**Robot deburring cell**

**Who and why**
- Small machine shops still deburr castings and milled parts by hand. They want one guarded robot cell that an operator keeps fed.

**Work**
- Parts up to 140 mm square in outline; fixture and part together weigh up to 300 N.
- Fixtures drop over two 12 mm pins at opposite corners of a 250 mm square.
- The operator loads one part while the robot cuts another. The swap takes at most 2.5 s.
- Edges stray up to 5 mm from nominal; contact force is set between 10 and 25 N.
- Burrs have 6 mm shanks.
- The robot carries 7 kg, tool included, on an ISO 9409-1-31.5-4-M5 flange.

**Place**
- Closed up: at most 1.2 m wide, 2.1 m deep and 2.0 m high, and 800 kg.
- Rolls to its place by hand, then stands firm.
- Indoors, 5 to 35 °C, with metal chips and conductive dust.
- Supply: 200 V three-phase, 30 A, at most 4 kW; air at 0.4 MPa.

**Use and care**
- Catches at least 50 litres of chips, emptied from the front without tools.
- Both sides open for maintenance without tools.
- Guards that people lean on hold 300 N.

**Safety**
- ISO 13855 for distances, ISO 14120 for the force and energy of moving guards.

**Making**
- 50 cells a year.
- We are machine builders who work mainly in sheet metal and machined parts. No dies or moulds made for this product; simple foundry patterns are acceptable.
- The robot's mechanics must be our own, so that we can supply every spare. Its controller may be bought.

**Design reasoning**

**Loading while the robot cuts**

The operator and the robot need separate places that trade parts within 2.5 s. A shuttle with two tables has one cutting place and two loading places, so it needs two guarded openings and an operator who steps from side to side. A turntable with two stations needs one opening, and its partition serves as the guard between them.

The tables are 300 mm across, 300 mm out from the axis. A full square would sweep a radius of √(150² + 450²) = 474 mm. With 30 mm off each corner it sweeps 465, just inside the partition's 466, and the body can be 1000 mm wide.

The arm stands behind the table. Hung from the roof, it would need posts about 1300 mm tall; the posts under its deck are 326 mm. Four times the height makes the same tube some 64 times softer. The farthest corner of a 140 mm part is 676 mm from the arm's first axis. The tool reaches 190 mm beyond the wrist centre, so the wrist must reach 486 mm; it can reach 717.

**A table that may touch a hand**

An air actuator would turn the table, but its energy is hard to limit. A 1.5 kW servo drives an 80 to 1 roller-cam reducer: 7.2 N m × 80 × 0.8 = 460 N m. Table, drive and fixtures have an estimated 22 kg m². A 2 s index runs at 105 deg/s with 0.29 s ramps, which need about 140 N m.

At that speed the table holds 37 J. ISO 14120 allows 4 J and 75 N. The light curtain stands only 14 mm ahead of the partition's sweep, where ISO 13855 asks 2000 × 0.06 s = 120 mm. So the cell has two speeds. Alone it runs at 30 deg/s, with ½ × 22 × 0.524² = 3.0 J and 30 N m over friction, or 64 N at the partition's edge. At 34 deg/s and 35 N m it would reach 3.9 J and 75 N, with no margin on force. The slow index takes 6.4 s. Full speed is released only while a floor scanner or mat at the site reports nobody within 1500 mm; ISO 13855 asks 1600 × 0.14 + 1200 = 1424.

**A cutter that gives way**

A rigid spindle would gouge a casting that is 5 mm off, and a spring's force grows with travel. The spindle therefore hangs in a spherical bearing, and seven air pistons centre it. At 0.4 MPa a 14 mm piston pushes with 62 N, and the loaded side adds up to 2.25 pistons. With levers of 54 mm to the pistons and 225 mm to the cutter, that gives 62 × 2.25 × 54 / 225 = 33 N. At 0.1 MPa it is 8 N. The float tilts 3 degrees, or about 12 mm at the cutter. Ring friction of about 2 N is an estimate.

Along the spindle's axis the float doesn't give, and a tree-shaped burr would lose an edge that strays that way. The burr is therefore a cylinder, 10 mm thick, that cuts over 20 mm.

**Six axes at full stretch**

The worst case for J2 is a level arm with 7 kg held 845 mm out: 58 N m, plus an estimated 48 N m for the links. Its size 25 strain wave unit at 80 to 1 is rated at 113 N m, and the motor gives 2.4 × 80 × 0.7 = 134. J3 needs about 46 N m of 72. J1 turns about a vertical axis and uses the same 72 N m unit. One motor, shaft and can serve all three.

J4 and J5 need about 13 N m, with the load 180 mm from their axes, against 22 and 17.9. J4's crossed roller bearing sees about 37 N m of tilt and bears 124. On J6, 33 N at a 160 mm lever is 5.3 N m of 9.4.

Housed servos in line with the first three joints would block the cable path. Frameless motors on hollow shafts have a 22 mm bore, whose liner leaves 17 mm for the leads. J2 and J3 have a second cheek with a 6810 bearing, so their reducers don't take all the tilt.

The links are sand-cast in A356 with walls mostly 5 to 7 mm thick and 1 to 3 degrees of draft. Fifty sets a year suit simple patterns, and milling these hollow shapes from solid would leave most of the metal as chips. Seats are milled after casting. Cans, shafts and journals are turned; small caps and wrist covers are printed in PA12, which needs no mould.

**Chips downhill into a cart**

Four 2 mm chutes lead to a cart between the castors. They slope at 28 to 31 degrees. At 45 degrees the side chutes would stand at 295 + 191 = 486 mm under the partition's edge, which passes at 462. Some chips will stay on the chutes and on the flat cover over the indexer, and must be blown or brushed down. Baffles under the partition leave a 15 mm slot. The tray holds 586 × 648 × 169 mm, or 64 litres.

**Steel that carries, sheet that closes**

The base is welded from 75 and 50 mm square S235 tube, with a 12 mm deck under the arm. Guards are 2 mm sheet, laser-cut and bent, which needs no tooling of its own. Panes are 5 mm polycarbonate.

A 25 × 30 mm bar stiffens each front wing. If it alone took 300 N at 698 mm above the sill, it would see 209 N m / 3125 mm³ = 67 MPa, of S235's 235, and bend 4 mm. On the partition, 300 N gives 73 N m at each lower corner. Two 6 mm dowels 19 mm apart take 3.8 kN each, or 135 MPa in shear; with all the load at one corner up to 270, of some 700 that hardened dowels bear.

Four castors for 400 kg each carry the cell to its place. Four M16 feet then lift the wheels 7.5 mm clear.

**Keeping dust from the electrics**

The control box is at the top rear, air gear in the middle and the bought robot controller below. Sheet and sealed cable ways part all three from the cutting room. The spindle controller hangs beside the robot controller, on the front wall of its bay; among the air gear, which is open to the rear, conductive dust could short its 200 V. A filter fan draws air through the bay. At an estimated 85 m³/h, 200 W from the robot controller and an estimated 50 W from the spindle controller warm it by 9 K.

Joint leads run inside the arm. The spindle's lead and the tool's air run outside in a 21 mm conduit with a 720 mm free loop. While it is fitted, J4 and J6 must stay within 100 degrees of zero.

**Building and opening it**

The base is welded and coated first. Indexer, covers, beam, partition and tables follow. The arm is built on the bench, with forearm and wrist as a unit of their own, and lowered onto dowels while the top is open. Then come the tool, cabinet, walls, wings, roof and cart. In service the side covers come off after two hand latches each, the air panel unscrews to bare the arm's plug, and the table motor comes out once the table is given a quarter turn and the lid over the motor is unscrewed and slid aside.

**Check against the brief**

The model that follows has neither the changed curtain nor the cover locks called for below; both hold up its release.

- Size: met; 1.05 m wide over latches and stop button, 1.90 m deep over switch and breaker handle, 1.78 m high with the signal tower, of 1.2, 2.1 and 2.0.
- Mass: met by estimate, 700 of 800 kg.
- Rolling: met for the castors' load, 700 of 1600 kg; the push it takes is to be tested. Standing: met; 300 N at the roof tips with 0.46 kN m, and the weight on the feet holds with 3.2.
- Part outline: met for reach. Fixture load: met; 300 N puts about 5 MPa into the 20 mm beam. Fixture pins: met; 12 mm, 250 mm apart each way.
- Loading during cutting: met.
- Swap in 2.5 s: met at 2 s only with the site's scanner or mat; missed without it, at 6.4 s, until the curtain, changed as below, can release full speed itself.
- 5 mm stray: met across the spindle's axis by the float, whose 12 mm cover 2 × 5 = 10; not yet shown along it. The burr cuts over 20 mm where the stray takes 10, but only if it leans. It must lean about 45 degrees across the edge, since upright it would cut the side face; that much room at each edge, and J4 and J6 within their 100 degrees, are to be checked. Force of 10 to 25 N: 8 to 33 N calculated, to be tested.
- Burr shank and flange: met; 6 mm collet, four M5 on 31.5 mm.
- 7 kg: not shown. J2 has only 7 N m of 113 to spare, on estimated links; their moment and the torque to speed up must be worked out. If these and the load's 58 N m exceed 113, J2 needs a larger unit or the arm a shorter permitted reach. An estimated 4 kg of it is the tool.
- Chips: 64 litres if they lie level; they fall in two bands beside the indexer, so 50 litres without raking is to be tested. Tool-free emptying and side access: met.
- 300 N on guards: met for strength at wings and partition by the sums above; their stiffness, and the panes held in rubber strips, are to be tested.
- Supply: met; the rated loads add up to about 3.3 kW of 4. Air: met; 25 N takes 25 / 33 × 0.4 = 0.3 MPa.
- Temperature and dust: to be tested, above all in the closed control box and at the spindle controller, which hangs across the bay from the fan. In a room at 35 °C the bay's air leaves at about 35 + 9 = 44 °C.
- ISO 14120: met by calculation at slow speed, with 3.0 J and 64 N. The 5 N m that keep the force below 75 N are only 1% of the drive's 460, so the force at the partition's edge must be measured. ISO 13855: missed at the side covers, as said below, and by the curtain; met at full speed only with the floor device, which the site must add as long as the curtain is unchanged, and only if the measured stop keeps within the 0.18 s that 1500 mm allow. The curtain, the wings beside it and the sill under it must move 150 mm forward, which makes the cell about 2.05 m deep. The 14 + 150 = 164 mm then allow a stop of 0.08 s; the 0.06 s rests on estimates and must be measured. At 460 N m the table alone takes 22 × 1.83 / 460 = 0.09 s from full speed, so the servo must brake at peak torque; whether it and the reducer can is to be worked out. If not, full speed still needs the floor device; if so, this cures it for a hand that comes through the beams, at the price of a longer reach for every part; against a reach over their top end, 1416 mm up, the curtain must also be taller, by an amount still to be worked out.
- No dies, own arm: met. 50 a year: not shown; the hours per cell are to be worked out.

The side covers have no guard lock. They rely on the spindle stopping in about 0.4 s, for which ISO 13855 asks 1600 × 0.4 = 640 mm, and at a part the cutter comes within about 420 mm of a cover. The time it takes to lift a cover off would have to make up the rest; both times must be measured. Until then the distance is missed. Each cover therefore must get a guard lock that frees it only once spindle, arm and table stand. The lock's place clear of the cover's slanting way out, its standstill signal and its release with the power off have to be worked out.

design.py (build123d, millimetres) builds the pieces and their assembly, and ends with product, the parts list, where each made piece names the folder of its shop programs. Its other words: bodies: what moves as one, the first standing still; joins: how the copies of a body hold; joints: a tree, each at 0 in the pose drawn; after: joints that move first; holds_by: the pair that keeps a setting, or hand, or load; lifts_off: kept on by its weight, or free to be pulled out; flexible: thin and springy; stops: copies that meet at the end of a range; couples: gears, screws, belts and cables; followers: pushed along until they touch; cables: drawn only; order: each copy with the way it comes from, and how far; show: about six seconds of the product at work; comes_out: pulls right out; slings: cloth or cord fast to two bodies; in_place: wound, tied or threaded where it sits; carries: the load of its use; yearly: how many are made in a year; spec: the ratings, loads, sizes and flows of such a product; turn: leaves its place by turning; drives: what moves each axis; tools: tool points with their payload; unit: two parts of one bought reducer or screw. Part 1 of 9:

FILE: design.py
"""Compact deburring cell: a guarded two-station turntable, and a six-axis arm with an air-floated spindle."""

import math
from bisect import bisect
from collections import namedtuple
from functools import cache
from itertools import accumulate

from build123d import *


# ---------------------------------------------------------------- standards and drawing aids

PITCH = {3: 0.5, 4: 0.7, 5: 0.8, 6: 1, 8: 1.25, 10: 1.5, 12: 1.75, 16: 2}  # ISO 261, coarse
CLEAR = {3: 3.4, 4: 4.5, 5: 5.5, 6: 6.6, 8: 9, 10: 11}  # ISO 273, medium
CAP_HEAD = {3: (5.5, 2.5), 4: (7, 3), 5: (8.5, 4), 6: (10, 5), 8: (13, 6), 10: (16, 8)}  # ISO 4762: head, key
CLINCH = {3: (4.2, 6.3, 1.5), 4: (5.4, 7.9, 2), 5: (6.4, 8.7, 2), 6: (8.7, 11, 4)}  # self-clinching nuts: hole, body, height
BUTTON_HEAD = {3: (5.7, 1.65, 2), 4: (7.6, 2.2, 2.5), 5: (9.5, 2.75, 3), 6: (10.5, 3.3, 4), 8: (14, 4.4, 5)}  # ISO 7380: head, height, key
PIN_RUN, PIN_PLAY = 0.5, 0.02  # a dowel's slot lets it stand so far off each way along the slot, and is so much wider than it
RIGHT, LEFT, REAR, FRONT, UP, DOWN = (1, 0, 0), (-1, 0, 0), (0, 1, 0), (0, -1, 0), (0, 0, 1), (0, 0, -1)
STANDING = (Align.CENTER, Align.CENTER, Align.MIN)
CUT, FLIP = Mode.SUBTRACT, Rot(180, 0, 0)


def side(x):
    """The plane at x, for sketches in (y, z); it looks to +x."""
    return Plane.YZ.offset(x)


def across(y):
    """The plane at y, for sketches in (x, z); it looks to -y."""
    return Plane.XZ.offset(-y)


def level(z):
    return Plane.XY.offset(z)


def spots(points, way):
    """Places at the points, with their z axis along way: a screw there has its head that way."""
    return [Plane(tuple(p), z_dir=way).location for p in points]


def bolt_circle(pcd, count, z=0, start=0, at=Location()):
    return [at * Rot(0, 0, start + 360 * k / count) * Pos(pcd / 2, 0, z) for k in range(count)]


def behind(places, depth):
    """The places on the far side of what screws at these places pass through."""
    return [p * Pos(0, 0, -depth) * FLIP for p in places]


def corners(u, v):
    return [(-u, -v), (u, -v), (u, v), (-u, v)]


def closed(arcs):
    """The face inside a round of corners and arcs, each (start, middle, end), which straight lines link."""
    edges = []
    for (start, middle, end), following in zip(arcs, arcs[1:] + arcs[:1]):
        if (end - start).length > 1e-6:
            edges.append(Edge.make_three_point_arc(start, middle, end))
        if (following[0] - end).length > 1e-6:
            edges.append(Edge.make_line(end, following[0]))
    face = Face(Wire(edges))
    return face if face.normal_at().Z > 0 else -face


def outline(points):
    """The face through corners (u, v), or (u, v, radius) where they are rounded."""
    arcs = []
    for before, here, after in zip([points[-1], *points], points, [*points[1:], points[0]]):
        p, radius = Vector(*here[:2]), here[2] if len(here) > 2 else 0
        a, b = ((Vector(*q[:2]) - p).normalized() for q in (before, after))
        half = math.radians(a.get_angle(b)) / 2
        run, sag = radius / math.tan(half), radius / math.sin(half) - radius
        arcs.append((p + a * run, p + (a + b).normalized() * sag if radius else p, p + b * run))
    return closed(arcs)


def panel(u0, u1, v0, v1, radius=0):
    return outline([(u0, v0, radius), (u1, v0, radius), (u1, v1, radius), (u0, v1, radius)])


def centred(width, height, radius=0):
    return panel(-width / 2, width / 2, -height / 2, height / 2, radius)


def belted(circles, inset=0):
    """The face inside a belt that runs anticlockwise round circles (u, v, radius); a negative radius makes a hollow."""
    rings = [(Vector(u, v), r - inset) for u, v, r in circles]
    leaves = [math.atan2((q - p).Y, (q - p).X) - math.acos((r - s) / (q - p).length) for (p, r), (q, s) in zip(rings, rings[1:] + rings[:1])]
    arcs = []
    for (p, r), come, go in zip(rings, leaves[-1:] + leaves, leaves):
        turn = (go - come) % math.tau if r > 0 else -((come - go) % math.tau)
        arcs.append(tuple(p + Vector(math.cos(come + turn * k), math.sin(come + turn * k)) * r for k in (0, 0.5, 1)))
    return closed(arcs)


def pin_slot(d, at, play=PIN_PLAY):
    """The slot, along the x axis of at, for a dowel that only clocks what another dowel or a pilot centres."""
    return at * belted([(-PIN_RUN, 0, (d + play) / 2), (PIN_RUN, 0, (d + play) / 2)])


def folded(points, t):
    """Section of bent sheet that lies to the left of the points. A bend has an inside radius of t, or that of (u, v, radius)."""
    line = [Vector(*p[:2]) for p in points]
    normals = [Vector(a.Y - b.Y, b.X - a.X).normalized() for a, b in zip(line, line[1:])]
    near, far = [], []
    for point, p, m, n in zip(points, line, normals[:1] + normals, normals + normals[-1:]):
        q, turn, r = p + (m + n) * (t / (1 + m.dot(n))), m.cross(n).Z, point[2] if len(point) > 2 else t
        radii = (0, 0) if abs(turn) < 1e-9 else (r + t, r) if turn > 0 else (r, r + t)
        near.append((p.X, p.Y, radii[0]))
        far.append((q.X, q.Y, radii[1]))
    return outline(near + far[::-1])


def pan(plane, u0, u1, v0, v1, t, flanges):
    """Sheet with its outer face on the plane, and flanges of these heights bent up at u0, u1, v0 and v1 (0 for none)."""
    bend = 2 * t
    a0, a1, b0, b1 = (edge + way * bend * bool(high) for edge, way, high in zip((u0, u1, v0, v1), (1, -1, 1, -1), flanges))
    solid = Solid.extrude(panel(a0, a1, b0, b1), (0, 0, t))
    roots = [((a0, b0), RIGHT, FRONT, b1 - b0), ((a1, b1), LEFT, REAR, b1 - b0), ((a1, b0), REAR, RIGHT, a1 - a0), ((a0, b1), FRONT, LEFT, a1 - a0)]
    for high, (root, inward, normal, length) in zip(flanges, roots):
        if high:
            leg = Plane((*root, 0), x_dir=inward, z_dir=normal) * folded([(-bend, high), (-bend, 0), (t, 0)], t)
            solid = solid.fuse(Solid.extrude(leg, Vector(normal) * -length))
    return plane * solid.clean()


def block(x0, x1, y0, y1, z0, z1, mode=Mode.ADD):
    with Locations(((x0 + x1) / 2, (y0 + y1) / 2, (z0 + z1) / 2)):
        Box(abs(x1 - x0), abs(y1 - y0), abs(z1 - z0), mode=mode)


def rod(d, z0, z1, at=Location(), mode=Mode.ADD):
    """A round from z0 to z1 along the z axis of one place or of several."""
    with Locations(*[place * Pos(0, 0, min(z0, z1)) for place in (at if isinstance(at, list) else [at])]):
        Cylinder(d / 2, abs(z1 - z0), align=STANDING, mode=mode)


def bore(d, z0, z1, at=Location()):
    rod(d, z0, z1, at, CUT)


def turned(profile, at=Location(), mode=Mode.ADD):
    """Revolves a profile of (diameter, z) or (diameter, z, corner radius) about the z axis of one place or of several."""
    solid = Solid.revolve(Plane.XZ * outline([(p[0] / 2, *p[1:]) for p in profile]), 360, Axis.Z)
    add([place * solid for place in (at if isinstance(at, list) else [at])], mode=mode)


def tapped(m, top, depth, at):
    """Blind threads from z = top down, with the tap drill's hole and point under them."""
    core, floor = round(m - PITCH[m], 1), top - depth - 3 * PITCH[m]
    turned([(0, top), (m, top), (m, top - depth), (core, top - depth), (core, floor), (0, floor - 0.18 * core)], at, CUT)


# Smooth bodies, lofted through rows of sections.


def section(x, y0, y1, z0, z1, n, mid, slope):
    """The outline across X at x: y0 to y1 wide at height mid, z0 to z1 high. n: 2 an ellipse, 3 full, 6 nearly square; (above, below) if they differ. Both halves lean in from mid by slope, the draft."""
    y, half, edges = (y0 + y1) / 2, (y1 - y0) / 2, []
    for high, power in zip((z1 - mid, z0 - mid), n if isinstance(n, tuple) else (n, n)):
        lean = min(slope * abs(high), 0.6 * half)
        turns = [k * math.pi / 400 for k in range(401)]
        rise = [abs(math.sin(t)) ** (2 / power) if 0 < k < 400 else 0 for k, t in enumerate(turns)]
        fine = [Vector(x, y + (half - lean * r) * math.copysign(abs(math.cos(t)) ** (2 / power), math.cos(t)), mid + high * r) for t, r in zip(turns, rise)]
        run = [0, *accumulate((b - a).length for a, b in zip(fine, fine[1:]))]
        spots = [(bisect(run, s := run[-1] * k / 12) - 1, s) for k in range(1, 12)]
        points = [fine[0], *(fine[i] + (fine[i + 1] - fine[i]) * ((s - run[i]) / (run[i + 1] - run[i])) for i, s in spots), fine[-1]]
        ways = [Vector(0, -lean, way * high).normalized() * (run[-1] / 12) for way in (1, -1)]
        edges.append(Edge.make_spline(points, ways, parameters=list(range(13)), scale=False))
    return Wire(edges)


def rounded(s, depth, how):
    """Rows that close the end s over depth: a "dome", a barrel about "y" or "z" (which narrows at its tip, for draft), or "flat" with an edge of that radius."""
    x, y0, y1, z0, z1, n, mid = s
    y, out = (y0 + y1) / 2, []
    for f in (0.12, 0.2, 0.3, 0.4, 0.5, 0.6, 0.7, 0.8, 0.87, 0.93, 0.97, 0.99, 1):
        fy, fz = {"dome": (f, f), "y": (1, f), "z": (f, 1 - (1 - f) ** 4 * 1.3), "flat": (1, 1)}[how]
        edge = abs(depth) * (1 - f) * (how == "flat")
        out.append((x + depth * (1 - math.sqrt(1 - f * f)), y + (y0 - y) * fy + edge, y + (y1 - y) * fy - edge, mid + (z0 - mid) * fz + edge, mid + (z1 - mid) * fz - edge, n, mid))
    return out


def even(rows):
    """Rows at even steps, on curves that pass through the given ones and never overshoot them: a loft through uneven sections bulges."""
    flat = [(*r[:5], *(r[5] if isinstance(r[5], tuple) else (r[5], r[5])), r[6]) for r in rows]
    steps = [math.hypot(b[0] - a[0], max(abs(v - u) for u, v in zip(a[1:5], b[1:5]))) for a, b in zip(flat, flat[1:])]
    rates = [[(v - u) / h for u, v in zip(a, b)] for a, b, h in zip(flat, flat[1:], steps)]
    slopes = [rates[0], *([2 * p * q / (p + q) if p * q > 0 else 0 for p, q in zip(a, b)] for a, b in zip(rates, rates[1:])), rates[-1]]
    out, count = [], min(max(round(sum(steps) / 15), 20), 40)
    for i in range(count):
        s, k = i * sum(steps) / (count - 1), 0
        while k < len(steps) - 1 and s > steps[k]:
            s, k = s - steps[k], k + 1
        t, h = s / steps[k], steps[k]
        r = [(1 + 2 * t) * (1 - t) ** 2 * a + t * (1 - t) ** 2 * h * p + t * t * (3 - 2 * t) * b + t * t * (t - 1) * h * q for a, b, p, q in zip(flat[k], flat[k + 1], slopes[k], slopes[k + 1])]
        out.append((*r[:5], (r[5], r[6]), r[7]))
    return out


def laid(rows, wall, start, end, past):
    rows = [(*r[:5], r[5] if len(r) > 5 else 2.5, r[6] if len(r) > 6 else (r[3] + r[4]) / 2) for r in rows]
    if wall:
        slope = lambda k, i: (rows[min(k + 1, len(rows) - 1)][i] - rows[max(k - 1, 0)][i]) / (rows[min(k + 1, len(rows) - 1)][0] - rows[max(k - 1, 0)][0])
        rows = [(r[0], *(r[i] + wall * math.hypot(1, slope(k, i)) * (1 if i % 2 else -1) for i in range(1, 5)), *r[5:]) for k, r in enumerate(rows)]
    for way, how in ((1, start), (-1, end)):
        first, rest = (rows[0], rows[1:]) if way > 0 else (rows[-1], rows[-2::-1])
        first = (first[0] + way * (wall if how else -past * bool(wall)), *first[1:])
        rows = ((rounded(first, way * max(how[0] - wall, 1), how[1]) if how else [first]) + rest)[::way]
    return even(rows)


def body(rows, wall=0.0, start=None, end=None, past=1.0, draft=1.5, at=Plane.XY):
    """A smooth solid along X through rows (x, y0, y1, z0, z1, n, mid). start, end: (depth, "dome", "y", "z" or "flat") closes that end.
    With wall: the room inside, which runs past an open end. at: where X, Y and Z lie."""
    rows = laid(rows, wall, start, end, past)
    near = [(rows[max(k - 1, 0)], rows[min(k + 1, len(rows) - 1)]) for k in range(len(rows))]
    steep = [min(math.hypot(1, max(abs(b[1] - a[1]), abs(b[2] - a[2])) / (b[0] - a[0])), 4) for a, b in near]
    return Solid.make_loft([at * section(*r, math.tan(math.radians(draft)) * s) for r, s in zip(rows, steep)])


# ---------------------------------------------------------------- sizes of the cell

HALF, DEPTH, TOP = 500, 1800, 1542  # half width, depth and height of the body
SKIRT, SILL = 102, 602  # floor clearance; top of the white lower body
CREASE, UNDERCUT = 402, 150  # the front slopes back at 45 degrees below the crease
WING_END, WALL_END, CABINET = 485, 1460, 1540  # joints along the side
SKIN, SHEET, FLANGE = 3, 2, 28  # gauges of base and covers, and the covers' flanges
INNER, EAVES = HALF - SKIN, TOP - SHEET
SEAM_X = INNER - 12.5  # line of the screws in the covers' flanges

# Base frame
TUBE, TUBE_WALL, SPAR, SPAR_WALL, PLATE = 75, 4, 50, 3, 12
RAIL_X, RAIL_FROM, RAIL_TO, RAIL_Z = INNER - TUBE / 2, 155, 1795, SKIRT + PLATE
FEET_Y, CASTOR_AHEAD, CASTOR_X = (440, 1616), 190, 378
FOOT_PLATE = (330, INNER, -240, 50)  # x from, x to, and y from and to about the foot
CASTOR_PLATE, CASTOR_W, CASTOR_HOLES = 90, 45, corners(35.5, 35.5)
DECK_FROM, DECK_Z = 1250, SILL - PLATE
PORTALS_Y = (DECK_FROM + TUBE / 2, 1415)  # the two tube portals under the arm
SPAR_Z, SPARS_Y, SPINE_X = 232, (215, 855), (-138, 188)
PAD_Y, PAD_T = (215, 780), 20
PAD_Z = SPAR_Z + SPAR + PAD_T
LEDGE_W, LIP = 25, 22
POST_Y, POST_Z, WING_BLOCK, WING_BLOCKS_Z = (LIP, LIP + 30), (432, 1425), 20, (900, 1200)  # the bars that stiffen the wings
MOUTH_X, MOUTH_Y, MOUTH_Z, RIM_Z, CHUTE_TOP = 275, (208, 770), 295, 415, 585  # the hopper's mouth, and the chutes' upper edges
SPINE_TOP, SPINE_JOINT, SPINE_END, SPINE_LAP, SHEET_PLAY = 445, 630, 1045, 12, 0.3  # the motor's cover follows the indexer's, and ends under the rear chute
MOTOR_WAY, MOTOR_LID_END = (-110, 160, 985), 1008  # x from, x to and rear end of the opening over the motor
BAFFLE_Y, BAFFLE_Z, BAFFLE_PLAY = 486, (215, 447, 552), 1.5  # its foot, its edge under the partition, and its ear beside the stile
ACCESS = [(1035, 183), (1480, 183), (1480, 425), (1210, 425), (1035, 305)]  # plate on the left side
ACCESS_HOLE = [(1060, 212, 8), (1455, 212, 8), (1455, 400, 8), (1218, 400, 8), (1060, 292, 8)]
HATCH = (-5, 397, 1255, 1400)
RECESS_X, RECESS_Z, RECESS_DEEP = 385, (790, 1450), 40  # room for the arm's elbow in the rear wall
BACK_SCREWS_X, BACK_SCREWS_TOP, BACK_PITCH = 454, 1504, (195, 152)  # the rear wall's screws: along its sides, along its top, and their pitches
COUPLER = (460, 214)  # x and z of the air outlet on the front

# Enclosure
WING_R, RIM_W, RIM_TAPER = 100, 55, (125, 175)
BULKHEAD_Z, BULKHEAD_WINDOW = 976, (716, 380, 110, 1260)  # window: width, height, radius, z of its middle
COVER_W, COVER_H, COVER_Y, COVER_Z, COVER_LAP = 760, 736, 958, 1066, 15
COVER_WINDOW = (556, 556, 110)
STRIP_LAP, STRIP_WEB, STRIP_GRIP, PANE = 6, 4, 5, 5  # glazing strip: over the sheet, between sheet and pane, over the pane
HANDLE, HANDLE_CUT, COVER_HANDLE, LATCH_AT, LATCH_HOLE = (108, 47), (96, 36), (330, 74), (333, 268), 19
POCKET_X, POCKET_Y, POCKET_Z = 370, (58, 406), (1273, 1437)
PANEL_Y, PANEL_Z, PANEL_DEEP, PANEL_PIVOT = (70, 392), (1283, 1427), 60, (486, 86)
PANEL_WAY, POCKET_WAY = (PANEL_Y[0] + 40, PANEL_Z[0] + 30), Pos(424, 130, POCKET_Z[0] + SHEET)  # its cable leaves the box's back and the pocket's floor
SCREEN_AT, SCREEN, STOP_AT = (294, 1352), (130, 86), (198, 1328)
# The beams run 14 ahead of the partition's sweep, from end to end of the bars; the slot over the sill is no higher than their resolution.
CURTAIN_Y, CURTAIN_Z, CURTAIN_W, CURTAIN_CAP, CURTAIN_EAR = 20, (616, 1416), 28, 50, sum(POST_Y) / 2
PANEL_GRIP, RESET_AT = 16, (-56, 26)
COVER_STOP, COVER_PLAY, COVER_MAGNET = 30, (2, 3.5), (250, 9)  # size; play sideways and upward; from the opening's middle and over its edge
READY_X, READY_Z, GUARD_Z = -468, (733, 870), (712, 968)
TOWER_AT, TOWER_D, TOWER_BASE, TOWER_TIER, TOWER_H = (447, 538), 40, 70, 38, 240
CART_X, CART_END, CART_Z, CART_FACE, CART_HANDLE = 295, 800, (34, 205), (316, 234), (148, 161)
CART_WAY, CART_PLAY, GUIDE_FLARE, GUIDE_H, CART_KEY = 311, 3, 70, 60, (150, 188)  # half the opening, which guides narrow to the tray; x and z of its switch

# Rear cabinet
TIERS = (SKIRT + 490, TOP - 313)
AIR_Y, STILE, STILE_Y = 1692, 65, DEPTH - 3 * SHEET
STRIP_W, STRIP_T, STRIP_SCREWS = 57, 6, [(u, v) for u in (-16, 16) for v in (-285, 0, 285)]
STRIP_X, STRIP_Z, HAND_HOLE = INNER - STRIP_W / 2, (TIERS[0] + TIERS[1] - SHEET) / 2, (120, 130, 20)  # the hand hole lies behind the arm's plug
LID_SPLIT, BREAKER_AT = 160, (395, 1390)
BOX_Z, LID_STRIP, LID_STOP = (TIERS[1], TOP - 2), 40, (7.1, 6)  # the lids close on standoffs: hole and length
GASKET, GASKET_INSET = (10, 6), (5, 15)  # foam round each lid, squeezed to 4; from the lid's sides, and from its top and foot
BOX_FACE = DEPTH - SKIN - LID_STOP[1] + SHEET
WAY_D, BAY_WAY = 60, (385, 465)  # cable ways in the shelves, and x and z of those in the wall of the controller's bay
SHELF_BAR, SHELF_BAR_Y = (840, 20, 12), 1770
SERVICE_OFF, LABEL, LABELS_X, LABELS_Z = 25, (42, 20, 1.5), (194, 4, -82, -155, -314, -398), 1184  # the service unit stands off the panel; the plates over the air gear
DOOR_Z, DOOR_AXIS, HINGES_Z = (106, 588), (HALF - SKIN / 2, DEPTH + 6), (190, 500)
FLOOR_FROM, CONTROLLER, CONTROLLER_Y = 1400, (470, 320, 400), 1618
FAN_XY, FAN, FAN_H, FAN_BORE, FAN_EARS = (345, 1725), 92, 50, 88, (54, 36)  # the filter fan on the floor of the controller's bay

# Turntable
TABLE_Y, STATION, TABLE, TABLE_CORNER, TABLE_T, TABLE_TOP, SPIGOT = 500, 300, 300, 30, 15, 665, 60
TABLE_SCREWS, TABLE_PIN, PIN_D = corners(60, 32), 125, 12
BEAM_Z, BEAM_T, BEAM_W, BEAM_L = 452, 20, 226, 800
BEAM_TOP, SEAT, SEAT_T = BEAM_Z + BEAM_T, (150, 104), 15
SEAT_Z = TABLE_TOP - TABLE_T - SEAT_T
HOOD_TOP, HOOD_Y, SHIELD = 637, (20, 430), (160, 532)
HOOD_WAY, HOOD_COVER, HOOD_NOTCH = (90, 225, 520, 605), (80, 265), (72, 525)  # hand hole in a hood's side; x and y where its cover ends; y and z round the gland
PARTITION_X, PARTITION_TOP, PROFILE, SLOT, PANE_PLAY = 466, 972, 30, (5.4, 8), 0.8
BAND_X, BAND_Z = 118, (462, 530)
CAM_X, CAM_Z, BELL, INDEX_OUT, INDEX_PCD, INDEX_FOOT = 80, 372, 170, 150, 120, [(x, y) for x in (-96, 150) for y in (-96, 96)]  # roller-cam indexer
INDEX_PINS, TURRET_PINS, TABLE_DOWEL = [Pos(x, -96) for x in (-50, 110)], bolt_circle(INDEX_PCD, 2), Pos(60, 0)  # dowels from the pad up to the tables
HUB_SCREWS = [Pos(19, 0, z) * Rot(90, 0, 0) for z in (-66, -34)]  # the coupling's clamp screws, from the motor's face

# ---------------------------------------------------------------- sizes of the arm

ARM_X, ARM_Y, ARM_PLATE = -200, 1350, (280, 204, 15)
J2_OFFSET, J2_HEIGHT, UPPER_ARM, J4_OFFSET, FOREARM, WRIST, FLOAT_REACH = 50, 330, 330, 35, 335, 80, 110
POSE = (25, 15, 5, 90, 90, -80)
RANGES = ((-170, 170), (-100, 145), (-70, 213), (-190, 190), (-125, 125), (-360, 360))  # J3 against the upper arm: 420 degrees against the horizon

BASE_FOOT, FOOT_T, FOOT_BOLTS, BASE_TOP, J1_FACE = 190, 16, 80, 173, 187
PLATE_PINS, FOOT_PINS = [Pos(x, 0) for x in (-120, 120)], [Pos(x, 0) for x in (-84, 84)]  # dowels under the arm's plate and its foot
FOOT_PIN_DEEP = 11.5  # the foot takes them in a hole and a slot
STOP_R, STOP_ANGLE, STOP_PIN, STOP_DEEP, OVERTRAVEL = 64.5, 45, 8, 8, 1  # J1's hard stop: a dowel in the base runs in a groove under the shoulder
STOP_PLACE = Rot(0, 0, STOP_ANGLE) * Pos(STOP_R, 0, BASE_TOP)
BASE_BODY = ((FOOT_T - 1, 158, 50), (95, 150, 54), (BASE_TOP, 144, 66))  # z, across, corner radius
BASE_PAD, BASE_LID, BASE_WINDOW, LID_Z = 82, (84, 116), (56, 88), 84
WALL, DRAFT = 5, 1.5  # of the castings
HOUSING_Y, DRIVE_Y, HOUSING_WALL = 56, 81, 10  # side faces of shoulder and elbow; output faces of J2 and J3
BOWL = [(175, -76, 76, -78, 78, 2.2, 0), (188, -83, 75, -92, 92, 2.3, 0), (204, -88, 66, -105, 105, 2.5, 0), (216, -88, 56, -110, 110, 2.6, 0), (243, -88, 52, -110, 110, 2.6, 0)]
SHOULDER = [(J2_OFFSET, J2_HEIGHT, 64), (-4, 296, 44), (-36, 196, 12), (49, 196, 12)]  # side outlines, as circles
ELBOW = [(0, 0, 62), (61, -4, 12), (61, 70, 12), (-34, 50, 32)]
CHEEK = [(0, 0, 70), (454, 175, -400), (0, UPPER_ARM, 64), (-454, 175, -400)]
CHANNEL = [(0, 0, -64), (50, 56, 6), (454, 175, -405), (46, 273, 6), (0, UPPER_ARM, -63), (-46, 273, 6), (-454, 175, -405), (-50, 56, 6)]
BRIDGE = [(0, 0, -128), (39, 133, 9), (26, 165, 16), (12, 207, 9), (-12, 206, 10), (-33, 183, 12), (-39, 133, 9)]
CHEEK_IN, CHEEK_HAT, CHEEK_OUT, BRIDGE_END = 58, 90, 98, -57
CROWN = ((0, 0), (1.2, 7), (5, 13), (13, 17), (28, 19))  # upper arm cover: inset from the rim, height
CROWN_ROOM = ((3.8, -2), (5, 6), (8, 10.5), (15, 13.4), (29, 15))
CROWN_SCREWS = [(0, -61), (49, 110), (49, 235), (0, 385), (-49, 235), (-49, 110)]
BRIDGE_SCREWS, BRIDGE_PINS, BRIDGE_HOLE = [(30, 143), (-30, 143), (8, 199), (-26, 180)], [(25, 164), (-10, 199)], (0, 165)
J4_FACE, ELBOW_TOP, CLAMP_X = 75, 84, (0, 40)
FOREARM_ROWS = [(79, -45, 45, -45, 45, 2.4, 0), (102, -46, 46, -48, 48, 3, 0), (140, -46, 46, -50, 50, 4, 0), (175, -44, 44, -52, 52, 4.5, 0),
                (230, -41, 41, -56, 56, 5, 0), (288, -43, 43, -57, 57, 5, 0), (379, -44, 44, -57, 57, 5, 0)]
FORK_IN, FORK_OUT, FORK_ROOT, WRIST_COVER_FROM = 30, 36.5, 266, 170
WRIST_COVER_SCREWS, LEAD_WINDOW = [(182, 28), (182, -28), (285, 31), (285, -31)], 190
WRIST_R, WRIST_Y, NOSE_D, NOSE_X = 36, 28.5, 56, 51
BELT_PITCH, PULLEY_TEETH, BELT_TEETH, BELT_W, PULLEY_Y = 3, 24, 90, 6, 44
TAKE_UP = 1.5  # J5's motor slides so far each way to tension the belt
J5_MOTOR_X, J5_MOTOR_Y = FOREARM - BELT_PITCH * (BELT_TEETH - PULLEY_TEETH) / 2, 29

# Drives. Each lies below its output face, z = 0.
Reducer = namedtuple("Reducer", "out thick out_pcd out_n out_m bore body flange seat back pcd n m rear length wave")
SIZE_25 = Reducer(out=76, thick=18, out_pcd=40, out_n=8, out_m=5, bore=28, body=86, flange=110, seat=12, back=21, pcd=102, n=12, m=4, rear=86, length=44, wave=62)
SIZE_17 = Reducer(out=48, thick=9, out_pcd=28, out_n=8, out_m=3, bore=12, body=58, flange=76, seat=9, back=14, pcd=68, n=8, m=3, rear=52, length=16, wave=42)
HOLLOW_17 = SIZE_17._replace(out=56, bore=16, body=66, flange=80, pcd=73)  # J4 has no second bearing, and so a larger crossed roller ring
SIZE_14 = Reducer(out=40, thick=14, out_pcd=31.5, out_n=4, out_m=5, bore=15, body=0, flange=56, seat=7, back=23, pcd=49, n=6, m=3, rear=0, length=23, wave=35)
Motor = namedtuple("Motor", "d gap rotor top stack ends can flange floor bearing lip brake brake_t pcd")
LARGE = Motor(d=85, gap=63, rotor=51, top=-57.5, stack=23, ends=5.5, can=92, flange=4, floor=-90, bearing=(30, 42, 7), lip=2, brake=76, brake_t=18, pcd=64)
SMALL = Motor(d=50, gap=35, rotor=26, top=-23, stack=14, ends=4, can=58, flange=3, floor=-44, bearing=(20, 27, 4), lip=4, brake=52, brake_t=14, pcd=44)
END_TURNS, AIR_GAP = 4.4, 1.6  # the end windings are so much smaller than their stator, and keep this from all metal: IEC 60664-1 asks 1.5
HUB, HUB_PCD, HUB_END, SHAFT_END, HOLLOW = 47, 40, -50, -129, 22  # input hub of size 25, and its rotor shaft, whose end holds the magnet ring clear of the brake's steel
SEAL_D, SKIRT_D, LINK_WALL, LINER, ACCESS_D = 100, 114, 8, 20, 50
OUTPUT_PINS, OUTPUT_PLAY = bolt_circle(62, 2), 0.05  # dowels that clock a link on its drive and take the peak torque, and their play across its radial slots
BOARD_D, BOARD_HOLE, BOARD_T, BOARD_GAP = 74, 24, 1.6, 14
SENSOR_R = 23.8  # the angle sensor lies just outside the magnet ring's rim, where the field turns evenly
SUPPORT, CUP_DEEP = (50, 65, 7), 23  # ball bearing 6810 on the far side of J2, J3 and J5
SUPPORT_SEAT = SUPPORT[1] + 0.03  # its outer ring finds its place along the axis, and is bonded there
SERVO_D, SERVO_L, SERVO_PCD, SERVO_PILOT, SERVO_SHAFT, JOURNAL_PCD = 42, 72, 34, 18, 8, 42
SERVO_SUNK, SMALL_LINER, PLUG_D, PLUG_DEEP, LEAD_PLUG = 1.5, 15, 10, 9, (24, 12, 10)  # spigot of J6's motor plate; J4's liner; the motors' plugs
SERVO_FACE = NOSE_X - SERVO_SUNK
LATCH_D, LATCH_Z, JOURNAL_BORE, JOURNAL_FACE = 11, (-7, -4), 14, FORK_OUT - WRIST_Y + 2  # the barbs of the motors' plugs; J5's journal
BAND, BAND_EYE, COIL = (2.5, 7), (6, 7.5), (17, 30)  # J6's flat lead: section, place in its clips, and the radii of its coil round J5

# Float tool: z is up, from the level of the J6 axis
FLOAT_D, FLOAT_BORE, FLOAT_TOP, BAND_BORE, BAND_FROM = 96, 53, 33, 90, -9
PIVOT_Z, PIVOT, FLOAT_TILT, FLOAT_PCD, ARM_T = 66, (35, 55, 25, 20), 3, 79, 10  # spherical bearing GE35: bore, outside, widths
PISTONS, PISTON_Z, PISTON_D, STEM_D, BUSH_R, RINGS_Z = 7, 12, 14, 6, (27, 33), (-4, 28)
BUSH_D, BUSH_SEAT, REGISTER, REGISTER_H = 12, 31.5, 62, 4  # the bushes' step, and the spigots that centre body and cap in the arm
RING_ROOT, LEAD_IN_D, CHAMBER = 10.4, 16, (18, 84)  # a piston's greased ring is squeezed 10 %, and enters over a chamfer; width and floor of the air chamber
CARRIER_D, SPINDLE_D, CUTTER_TIP, PEG_Z = 40, 30, -167, 46.5
CLIP_Z, CLIP_GROOVE, BEAD_Z, BEAD_D, GROOVE = PIVOT_Z + PIVOT[2] / 2, (33, 1.6), -54, 57.6, 2.65  # DIN 471 circlip, the boot's bead, and a groove for 2 mm cord
BLOCK, BLOCK_SCREWS, NOZZLE_X = (58, 24, -26), [(20, 16), (20, -16), (48, 16), (48, -16)], 36
BLOCK_PINS, NOZZLE_KNEE, NOZZLE_TIP = [(34, 16), (34, -16)], -110, 16
BOOT_FOLDS, BOOT_WALL, BOOT_BEND = [(31, -58), (39, -61), (26, -65), (36, -69), (23.5, -73), (32, -77), (20.5, -81)], 0.6, 0.7  # radius and z of each fold
CONDUIT_D, SPINDLE_LEAD, TUBE_D = 21, 8, 4  # the lead and three air tubes fill 41 % of the conduit's bore of 16.5
CONDUIT_PLAY = 0.5  # it turns in its clips
CONDUIT_LOOP = [(100, -60, 180), (210, 20, 200), (290, -80, 215)]  # corners of its free loop of 720 over the wrist, from the elbow's clip
TOOL_BRACKET = [(-80, -20), (20, -20, 6), (60, 34, 6), (88, 34, 4), (88, 96, 4), (28, 96, 4), (28, 20, 4), (-80, 20)]  # outline, from its knee
TOOL_KNEE, TOOL_HEEL, TOOL_EYES, TOOL_CLIPS_Z = 56, 4, (80, 26), (46, 84)  # x of its knee and its end on the block; the conduit and the spindle's lead from the knee

# ---------------------------------------------------------------- places

BASE = Pos(ARM_X, ARM_Y, SILL + ARM_PLATE[2]) * Rot(0, 0, -90)  # the arm's x looks to the front
LINK1 = BASE * Rot(0, 0, POSE[0])
LINK2 = LINK1 * Pos(J2_OFFSET, 0, J2_HEIGHT) * Rot(0, POSE[1], 0)
LINK3 = LINK2 * Pos(0, 0, UPPER_ARM) * Rot(0, -POSE[2], 0)
LINK4 = LINK3 * Pos(0, 0, J4_OFFSET) * Rot(POSE[3], 0, 0)
LINK5 = LINK4 * Pos(FOREARM, 0, 0) * Rot(0, -POSE[4], 0)
LINK6 = LINK5 * Pos(WRIST, 0, 0) * Rot(POSE[5], 0, 0)
FLOAT = LINK6 * Pos(FLOAT_REACH, 0, 0)
TO_Y, FROM_Y, TO_X, FROM_X = Rot(-90, 0, 0), Rot(90, 0, 0), Rot(0, 90, 0), Rot(0, -90, 0)  # turn z to +y, -y, +x, -x

# Each drive's output face, in the link that holds its housing and in the link on its output
J1_AT = Pos(0, 0, J1_FACE)
J2_IN, J2_OUT = Pos(J2_OFFSET, DRIVE_Y, J2_HEIGHT) * TO_Y, Pos(0, DRIVE_Y, 0) * TO_Y
J3_IN, J3_OUT = Pos(0, DRIVE_Y, 0) * TO_Y, Pos(0, DRIVE_Y, UPPER_ARM) * TO_Y
J4_IN, J4_OUT = Pos(J4_FACE, 0, 0) * FROM_X, Pos(J4_FACE, 0, J4_OFFSET) * FROM_X
J5_IN, J5_OUT = Pos(FOREARM, FORK_OUT - SIZE_17.seat, 0) * FROM_Y, Pos(0, FORK_OUT - SIZE_17.seat, 0) * FROM_Y
J6_IN = Pos(WRIST, 0, 0) * TO_X
J2_CUP, J3_CUP = Pos(J2_OFFSET, -HOUSING_Y, J2_HEIGHT) * FROM_Y, Pos(0, -HOUSING_Y, 0) * FROM_Y
J5_SERVO, J6_SERVO = Pos(J5_MOTOR_X, J5_MOTOR_Y, 0) * TO_Y * Rot(0, 0, 180), Pos(SERVO_FACE, 0, 0) * TO_X * Rot(0, 0, -90)
SERVO_SOCKET = Pos(SERVO_D / 2, 0, -SERVO_FACE) * TO_X  # sunk in the case; J6's lies on the axis of J5
CUP_PLUG, J4_PLUG = Pos(0, -36, CUP_DEEP - 3) * FLIP, Pos(186, FORK_IN - LEAD_PLUG[0] / 2, 15) * Rot(0, 0, 90)
JOURNAL_AT = Pos(0, -WRIST_Y, 0) * FROM_Y
FOREARM_CLIP, JOURNAL_CLIP = Pos(272, -FORK_OUT, 14) * FROM_Y * Rot(0, 0, 90), Pos(0, BAND_EYE[0] - COIL[0], JOURNAL_FACE) * Rot(0, 0, -90)  # for J6's lead
BASE_LIDS = [Plane((0, BASE_PAD, LID_Z), x_dir=LEFT, z_dir=REAR).location, Plane((-BASE_PAD, 0, LID_Z), x_dir=FRONT, z_dir=LEFT).location]  # battery, socket
J1_PLUG, ARM_EARTH, SOCKET_AT = Pos(0, 19) * FLIP, Pos(-8, 36, SHEET) * FLIP, Pos(0, -11, SHEET)  # on the socket plate
LID_SCREWS = [Pos(u, v, SHEET) for u, v in corners(BASE_LID[0] / 2 - 7, BASE_LID[1] / 2 - 7)]
PISTON_PLACES = [Pos(0, 0, PISTON_Z) * Rot(0, 0, 360 * k / PISTONS) * TO_X for k in range(PISTONS)]
FLOAT_SCREWS = bolt_circle(FLOAT_PCD, PISTONS, start=180 / PISTONS)
PEG_AT, INLET_AT = Pos(0, 0, PEG_Z) * TO_X, Pos(0, 0, PISTON_Z) * Rot(0, 0, -77) * TO_X
GRUB_SCREWS = [Pos(0, 0, z) * FROM_Y for z in (-15, -26)]
TOOL_FACE = Plane((TOOL_KNEE, -BLOCK[1], 0), x_dir=(1, -1, 0), z_dir=(-1, -1, 0)).location * Pos(0, 0, SKIN)  # of the bracket's free leg, away from the float

TURNTABLE = Pos(0, TABLE_Y, 0)
STATIONS = [TURNTABLE, TURNTABLE * Rot(0, 0, 180)]  # cutting and loading
CAM_AT = Pos(CAM_X, TABLE_Y + BELL, CAM_Z) * TO_Y
COVERS = [Plane((s * HALF, COVER_Y, COVER_Z), x_dir=(0, s, 0), z_dir=(s, 0, 0)).location for s in (1, -1)]
BULKHEAD_PANE = across(WING_END + 2 * SHEET).location * Pos(0, BULKHEAD_WINDOW[3])
DOORS = [Pos(s * DOOR_AXIS[0], DOOR_AXIS[1], 0) for s in (1, -1)]
AIR_FACE, GEAR_FACE, BAY_FACE = (Plane((0, y, 0), x_dir=LEFT, z_dir=REAR).location for y in (AIR_Y, CABINET, FLOOR_FROM))  # x runs to the left on all three
BAY_WAYS = [across(FLOOR_FROM - SHEET).location * Pos(s * BAY_WAY[0], BAY_WAY[1]) for s in (-1, 1)]
LABELS = [AIR_FACE * Pos(-x, LABELS_Z) for x in LABELS_X]

CURTAINS = [Pos(s * (INNER - LEDGE_W - CURTAIN_W / 2), CURTAIN_Y, sum(CURTAIN_Z) / 2) * Rot(0, 90 + 90 * s, 0) for s in (1, -1)]
COUPLER_AT = Pos(COUPLER[0], UNDERCUT - SHEET, COUPLER[1]) * FROM_Y
J1, J2, J3, J4, J5, J6 = BASE * J1_AT, LINK1 * J2_IN, LINK3 * J3_IN, LINK4 * J4_IN, LINK4 * J5_IN, LINK5 * J6_IN
ARM_COVERS = [LINK2 * Plane((0, s * CHEEK_OUT, 0), x_dir=(-s, 0, 0), z_dir=(0, s, 0)).location for s in (1, -1)]
NOZZLE = LINK6 * Plane((NOZZLE_X, BLOCK[1], 0), x_dir=LEFT, z_dir=REAR).location


def on_panel(point):
    return side(HALF).location * Pos(*point)


# Screws
SEAM_Z = [685 + 197 * k for k in range(5)]
WING_SCREWS = spots([(s * SEAM_X, WING_END - SHEET, z) for s in (-1, 1) for z in SEAM_Z if z < BULKHEAD_Z], FRONT)
BULKHEAD_SCREWS = spots([(s * SEAM_X, WING_END - SHEET, z) for s in (-1, 1) for z in SEAM_Z if z > BULKHEAD_Z], FRONT)
WALL_SCREWS = spots([(s * SEAM_X, WALL_END - SHEET, z) for s in (-1, 1) for z in SEAM_Z], FRONT)
BACK_SCREWS = spots([(s * BACK_SCREWS_X, WALL_END, 656 + BACK_PITCH[1] * k) for s in (-1, 1) for k in range(6)] + [(BACK_PITCH[0] * k, WALL_END, BACK_SCREWS_TOP) for k in range(-2, 3)], FRONT)
ROOF_CLIPS = [Plane((BACK_PITCH[0] * k, WALL_END, TOP - FLANGE / 2), x_dir=DOWN, z_dir=FRONT).location for k in range(-2, 2)]
POST_SCREWS = spots([(s * SEAM_X, POST_Y[1] + WING_BLOCK, z) for s in (-1, 1) for z in WING_BLOCKS_Z], REAR)
WING_FOOT_SCREWS = spots([(s * SEAM_X, y, SILL + SHEET) for s in (-1, 1) for y in (225, 405)], UP)
WALL_FOOT_SCREWS = spots([(s * SEAM_X, y, SILL + SHEET) for s in (-1, 1) for y in (570, 770, 970, 1170, 1370)], UP)
ROOF_SCREWS = spots([(s * SEAM_X, y, TOP) for s in (-1, 1) for y in (610, 1000, 1390)] + [(x, WING_END + 18, TOP) for x in (-300, 0, 300)], UP)
ACCESS_SCREWS = spots([(-HALF - SHEET, y, z) for y, z in ((1047, 195), (1468, 195), (1468, 413), (1214, 413), (1047, 298))], LEFT)
HATCH_SCREWS = spots([(x, y, SILL + SHEET) for x in (HATCH[0] + 14, HATCH[1] - 14) for y in (HATCH[2] + 12, HATCH[3] - 12)], UP)
SPINE_SCREWS = [spots([(x + s * SHEET, y, PAD_Z - PAD_T / 2) for y in (300, 560)], (s, 0, 0)) for x, s in zip(SPINE_X, (-1, 1))]
MOTOR_COVER_SCREWS = [spots([(x + s * SHEET, y, PAD_Z - PAD_T / 2) for y in (660, 750)], (s, 0, 0)) for x, s in zip(SPINE_X, (-1, 1))]
MOTOR_LID_SCREWS = spots([(x + s * 14, y, SPINE_TOP + SHEET) for x, s in zip(SPINE_X, (1, -1)) for y in (660, 980)], UP)
ARM_PLATE_SCREWS = [Pos(ARM_X + u, ARM_Y + v, SILL + ARM_PLATE[2]) for u, v in corners(120, 78)]
INDEXER_SCREWS = [Pos(u, TABLE_Y + v, PAD_Z + 20) for u, v in INDEX_FOOT]
RAIL_SCREWS = spots([(x, 0, BEAM_Z) for x in (-95, 95)], DOWN)
HOOD_SCREWS = [spots([(s * (BEAM_W / 2 + SHEET), y, BEAM_Z + 11) for y in (110, 360)], (s, 0, 0)) for s in (-1, 1)]
HOOD_COVER_SCREWS = spots([(-97, y, HOOD_TOP + SHEET) for y in (38, 138)], UP) + spots([(-BEAM_W / 2 - 2 * SHEET, 250, 618)], LEFT)
BAND_SCREWS = spots([(s * x, -PROFILE / 2 - SHEET, BEAM_TOP + dz) for s in (-1, 1) for x, dz in ((150, 18), (275, 18), (400, 18), (451, 44))], FRONT)
LOW_BAND_SCREWS = [Pos(0, 0, -12) * p for p in BAND_SCREWS if abs(p.position.X) < PARTITION_X - PROFILE]
CART_WHEELS = [Pos(s * 268, y, CART_Z[0]) for s in (-1, 1) for y in (190, 762)]
WHEEL_SCREWS = [Pos(0, y, -2) * FLIP for y in (-21, 21)]
PANEL_SCREWS = spots([(HALF, y, z) for y in (160, 378) for z in (PANEL_Z[0] + 9, PANEL_Z[1] - 9)], RIGHT)
PIVOTS = [Pos(*PANEL_PIVOT, POCKET_Z[1]), Pos(*PANEL_PIVOT, POCKET_Z[0]) * FLIP]
PIVOT_SCREWS = [Pos(0, y, 2) for y in (-14, 14)]
CURTAIN_SCREWS_Z = (CURTAIN_Z[0] + CURTAIN_CAP / 2, CURTAIN_Z[1] - CURTAIN_CAP / 2)
CURTAIN_SCREWS = [Pos(CURTAIN_W / 2 - 6, CURTAIN_EAR - CURTAIN_Y, z - sum(CURTAIN_Z) / 2) * TO_X for z in CURTAIN_SCREWS_Z]
GUARD_SCREWS = spots([(READY_X + dx, -SKIN, 892) for dx in (-12, 12)], FRONT)
READY_SCREWS = spots([(READY_X + dx, -SKIN, z) for dx, z in ((12, READY_Z[1] - 20), (-12, READY_Z[0] + 20))], FRONT)
READY_CLIP, READY_WAY = spots([(READY_X - 4, 0, 680), (READY_X, 0, SILL + 10)], FRONT)
COUPLER_SCREWS = spots([(COUPLER[0] + dx, UNDERCUT - SHEET, COUPLER[1] + 14) for dx in (-20, 20)], FRONT)
TOWER_SCREWS = bolt_circle(26, 3, at=Pos(*TOWER_AT, EAVES) * FLIP)
LAMP_AT, LAMP_STUDS = Pos(0, WING_END + 70, EAVES) * FLIP, [Pos(x, 0, -SHEET) for x in (-215, 215)]
INTERLOCKS = [Plane((s * (HALF - SHEET), COVER_Y, COVER_Z + COVER_H / 2), x_dir=(0, -s, 0), z_dir=(-s, 0, 0)).location for s in (1, -1)]
PROBE_AT, STATION_KEY = Pos(270, 1425, SILL), (80, 130)
STATION_SWITCHES = [Pos(s * STATION_KEY[0], TABLE_Y - STATION_KEY[1], SPINE_TOP) for s in (1, -1)]  # one for each station
STATION_KEYS = [Pos(STATION_KEY[0], s * STATION_KEY[1], BEAM_Z) for s in (-1, 1)]

CART_SWITCH = Plane((CART_KEY[0], SPARS_Y[1] - SPAR / 2 + 2 * SPAR_WALL, CART_KEY[1]), x_dir=RIGHT, z_dir=FRONT).location
CART_KEY_AT = Plane((CART_KEY[0], CART_END, CART_KEY[1]), x_dir=LEFT, z_dir=REAR).location
COVER_MAGNETS = [spots([(s * (HALF - SHEET), COVER_Y + k * COVER_MAGNET[0], COVER_Z + COVER_H / 2 - COVER_LAP + COVER_MAGNET[1]) for k in (-1, 1)], (s, 0, 0)) for s in (1, -1)]
COVER_STOPS = [Pos(s * (COVER_W / 2 - COVER_LAP - COVER_PLAY[0] - COVER_STOP / 2), COVER_H / 2 - COVER_LAP - COVER_PLAY[1] - COVER_STOP / 2, -SKIN) for s in (-1, 1)]
AIR_PANEL_SCREWS = spots([(s * STRIP_X + u, STILE_Y, STRIP_Z + v) for s in (-1, 1) for u, v in STRIP_SCREWS], REAR)
LID_SPANS = ((LID_SPLIT + 1, INNER - 1), (1 - INNER, LID_SPLIT - 1))
BOX_SCREWS = spots([(x0 + 25 + (x1 - x0 - 50) * k / gaps, DEPTH, z) for (x0, x1), gaps in zip(LID_SPANS, (1, 2)) for k in range(gaps + 1) for z in (BOX_Z[0] + 10, BOX_Z[1] - 10)], REAR)
LID_STOPS = [p * Pos(0, 0, -SKIN - LID_STOP[1]) for p in BOX_SCREWS]
SHELF_SCREWS = spots([(200 * k, SHELF_BAR_Y, TIERS[0]) for k in range(-2, 3)], UP)
LABEL_SCREWS = [Pos(x, 0, LABEL[2]) for x in (-16, 16)]
CONTROLLER_SCREWS = [Pos(u, CONTROLLER_Y + v, RAIL_Z + SKIN + 3) for u, v in corners(CONTROLLER[0] / 2 + 16, 130)]
FAN_AT, FAN_SCREWS = Pos(*FAN_XY, RAIL_Z + SKIN), [Pos(u, v, 3) for u, v in corners(*FAN_EARS)]
KEY_STUDS = [Pos(x, 0, -SHEET) for x in (-26, 26)]
KEY_AT = Pos(0, COVER_H / 2 - 31) * FLIP  # the interlock's key on a cover
DOOR_MAGNETS = spots([(x, DEPTH - 2 * SHEET, TIERS[0] - 17) for x in (-40, 40)], REAR)
MAINS_AT = Pos(BREAKER_AT[0] + 15, CABINET + 50, EAVES) * FLIP  # the gland hangs inside the box
GUARD_SOCKET_AT = Pos(215, CABINET + 100, TOP)  # over the safety relay
EARTH_STUDS = [Plane((x, y, 1490), x_dir=DOWN, z_dir=toward).location for x, y, toward in ((20, CABINET - SKIN, REAR), (220, DEPTH, FRONT), (100, DEPTH, FRONT))]  # box and its lids
SHELF_X, SHELF_Y = (-400, 0, 400), 70  # cable ways, behind the cabinet's wall
SHELF_WAYS = [Pos(x, CABINET + SHELF_Y) for x in SHELF_X]
LEAD_HOLES = {"arm": (ARM_X, 690, 44), "tool": (40, 720, 30), "signal": (405, 640, 30), "roof": (340, 1495, 30)}  # x, z, diameter in the rear walls

# Gear in the cabinet: x and z on its plate, and half the distance of its two screws
AIR_GEAR = {"service": (-250, 1154, 90), "regulator 1": (-8, 1149, 30), "regulator 2": (313, 1149, 30), "restrictor 1": (79, 1089, 24), "restrictor 2": (386, 1089, 24),
            "precision": (204, 1104, 38), "valves": (246, 882, 70), "duct 1": (-5, 986, 380), "duct 2": (-5, 776, 380), "blank": (-233, 684, 170),
            "safety 1": (-10, 868, 40), "safety 2": (-120, 844, 40)}
BLANK_ROWS = 68  # between the blank plate's upper and lower screws
AIR_WAYS = [(120, 880), (-390, 880)]
BOX_GEAR = {"rail": (-210, BREAKER_AT[1], 235), "amplifier": (130, 1385, 48)}
BAY_GEAR = {"spindle": (328, 290, 72)}  # beside the robot controller, in filtered air
IO_BOARD, IO_BOARD_AT, IO_HOLES = (120, 80), (330, 1385), corners(55, 35)
IO_PLACE = GEAR_FACE * Pos(*IO_BOARD_AT, 10)


def gear_places(face, gear, z=0):
    """The place of a unit on its plate, and those of its two screws."""
    u, v, half = gear
    return face * Pos(u, v), [face * Pos(u + du, v, z) for du in (-half, half)]


AIR_GEAR_SCREWS = [p for gear in AIR_GEAR.values() for p in gear_places(AIR_FACE, gear)[1]]
BLANK_SCREWS = [p * Pos(0, -BLANK_ROWS) for p in gear_places(AIR_FACE, AIR_GEAR["blank"])[1]]
BOX_GEAR_SCREWS = [p for gear in BOX_GEAR.values() for p in gear_places(GEAR_FACE, gear)[1]]
BAY_GEAR_SCREWS = [p for gear in BAY_GEAR.values() for p in gear_places(BAY_FACE, gear)[1]]


# ---------------------------------------------------------------- welded base


def tube(size, wall, length):
    """Square tube along z, from 0."""
    with BuildPart() as part:
        extrude(centred(size, size, 2 * wall), length)
        extrude(centred(size - 2 * wall, size - 2 * wall, wall), length, mode=CUT)
    return part.part


def make_rail():
    with BuildPart() as part:
        add(tube(TUBE, TUBE_WALL, RAIL_TO - RAIL_FROM))
        bore(20, -TUBE_WALL - 1, 0, spots([(0, TUBE / 2, y - RAIL_FROM) for y in FEET_Y], REAR))  # the feet's studs rise in here
    return part.part


def make_cross_tube():
    return tube(TUBE, TUBE_WALL, 2 * (INNER - TUBE))


def make_post():
    return tube(TUBE, TUBE_WALL, DECK_Z - RAIL_Z - 2 * TUBE)


def make_deck_tube():
    return tube(TUBE, TUBE_WALL, 2 * INNER)


def make_cross_spar():
    return tube(SPAR, SPAR_WALL, 2 * INNER)


def make_spar_post():
    return tube(SPAR, SPAR_WALL, SPAR_Z - RAIL_Z - TUBE)


def make_spine_spar():
    return tube(SPAR, SPAR_WALL, SPARS_Y[1] - SPARS_Y[0] - SPAR)


def make_foot_plate():
    with BuildPart() as part:
        extrude(level(-PLATE / 2) * panel(*FOOT_PLATE, 3), PLATE)
        bore(16, -PLATE, PLATE, Pos(RAIL_X, 0))
        bore(8, -PLATE, PLATE, [Pos(CASTOR_X + u, v - CASTOR_AHEAD) for u, v in CASTOR_HOLES])
    return part.part


def make_deck():
    with BuildPart() as part:
        extrude(level(DECK_Z) * panel(-INNER, INNER, DECK_FROM, CABINET), PLATE)
        extrude(level(DECK_Z) * panel(HATCH[0] + 35, HATCH[1] - 35, 1330, 1374, 10), PLATE, mode=CUT)
        bore(60, DECK_Z, SILL, [Pos(x, WALL_END + 42) for x in (ARM_X, 250)])  # cable ways
        bore(5, -20, 0, HATCH_SCREWS + WALL_FOOT_SCREWS)
        bore(10, -30, 0, ARM_PLATE_SCREWS)
        bore(8, DECK_Z, SILL, [Pos(ARM_X, ARM_Y) * p for p in PLATE_PINS])
        bore(5, -PLATE, 0, [PROBE_AT * Pos(x, 0) for x in (-38, 38)])
    return part.part


def make_ledge():
    """The bar along each side that the wings and walls are screwed to."""
    with BuildPart() as part:
        block(-LEDGE_W / 2, LEDGE_W / 2, POST_Y[1], DECK_FROM, -PLATE, 0)
        bore(5, -PLATE, 0, [Pos(0, p.position.Y) for p in WING_FOOT_SCREWS + WALL_FOOT_SCREWS if p.position.X > 0])
    return part.part


def make_right_post():
    """Rises from the base behind a wing's rim, holds the wing and carries the light curtain."""
    with BuildPart() as part:
        block(INNER - LEDGE_W, INNER, *POST_Y, *POST_Z)
        tapped(6, -WING_BLOCK, 13, POST_SCREWS)
        tapped(5, 0, 11, spots([(INNER - LEDGE_W, CURTAIN_EAR, z) for z in CURTAIN_SCREWS_Z], LEFT))
    return part.part


def make_left_post():
    with BuildPart() as part:
        add(make_right_post().mirror(Plane.YZ))
    return part.part


def make_indexer_pad():
    with BuildPart() as part:
        extrude(level(PAD_Z - PAD_T) * panel(*SPINE_X, *PAD_Y, 3), PAD_T)
        bore(50, PAD_Z - PAD_T, PAD_Z, TURNTABLE)
        bore(10, -50, 0, INDEXER_SCREWS)
        bore(8, PAD_Z - PAD_T, PAD_Z, [TURNTABLE * p for p in INDEX_PINS])
        tapped(5, -SHEET, 10, [p for row in SPINE_SCREWS + MOTOR_COVER_SCREWS for p in row])
    return part.part


def make_right_skin():
    shape = [(0, SILL), (0, CREASE, 2 * SKIN), (UNDERCUT, CREASE - UNDERCUT, SKIN), (UNDERCUT, SKIRT), (DEPTH, SKIRT), (DEPTH, TOP), (WALL_END, TOP), (WALL_END, SILL)]
    with BuildPart() as part:
        extrude(side(INNER) * outline(shape), SKIN)
    return part.part


def make_left_skin():
    with BuildPart() as part:
        add(make_right_skin().mirror(Plane.YZ))
        extrude(side(-HALF) * outline(ACCESS_HOLE), SKIN, mode=CUT)
        bore(CLINCH[5][0], -10, 0, ACCESS_SCREWS)
    return part.part


def make_access_plate():
    with BuildPart() as part:
        extrude(side(-HALF - SHEET) * outline([(*p, 4) for p in ACCESS]), SHEET)
        bore(CLEAR[5], -SHEET, 0, ACCESS_SCREWS)
    return part.part


def make_apron():
    with BuildPart() as part:
        extrude(side(0) * folded([(LIP, SILL), (0, SILL), (0, CREASE), (UNDERCUT, CREASE - UNDERCUT), (UNDERCUT, SKIRT)], SKIN), INNER, both=True)
        extrude(across(UNDERCUT + SKIN) * panel(-CART_WAY, CART_WAY, 0, CART_Z[1] + 12, 3), SKIN, mode=CUT)
        bore(18, -SKIN, 0, spots([(COUPLER[0], UNDERCUT, COUPLER[1])], FRONT))
        bore(CLINCH[4][0], -10, 0, COUPLER_SCREWS)
    return part.part


def chute(points):
    """A flat sheet whose upper face has these corners."""
    face = Face(Wire.make_polygon(points))
    return face if face.normal_at().Z < 0 else -face


RIM_X, RIM_Y = INNER - 1, SKIN + 1.1  # the chutes' upper edges: their lower corners touch the skins
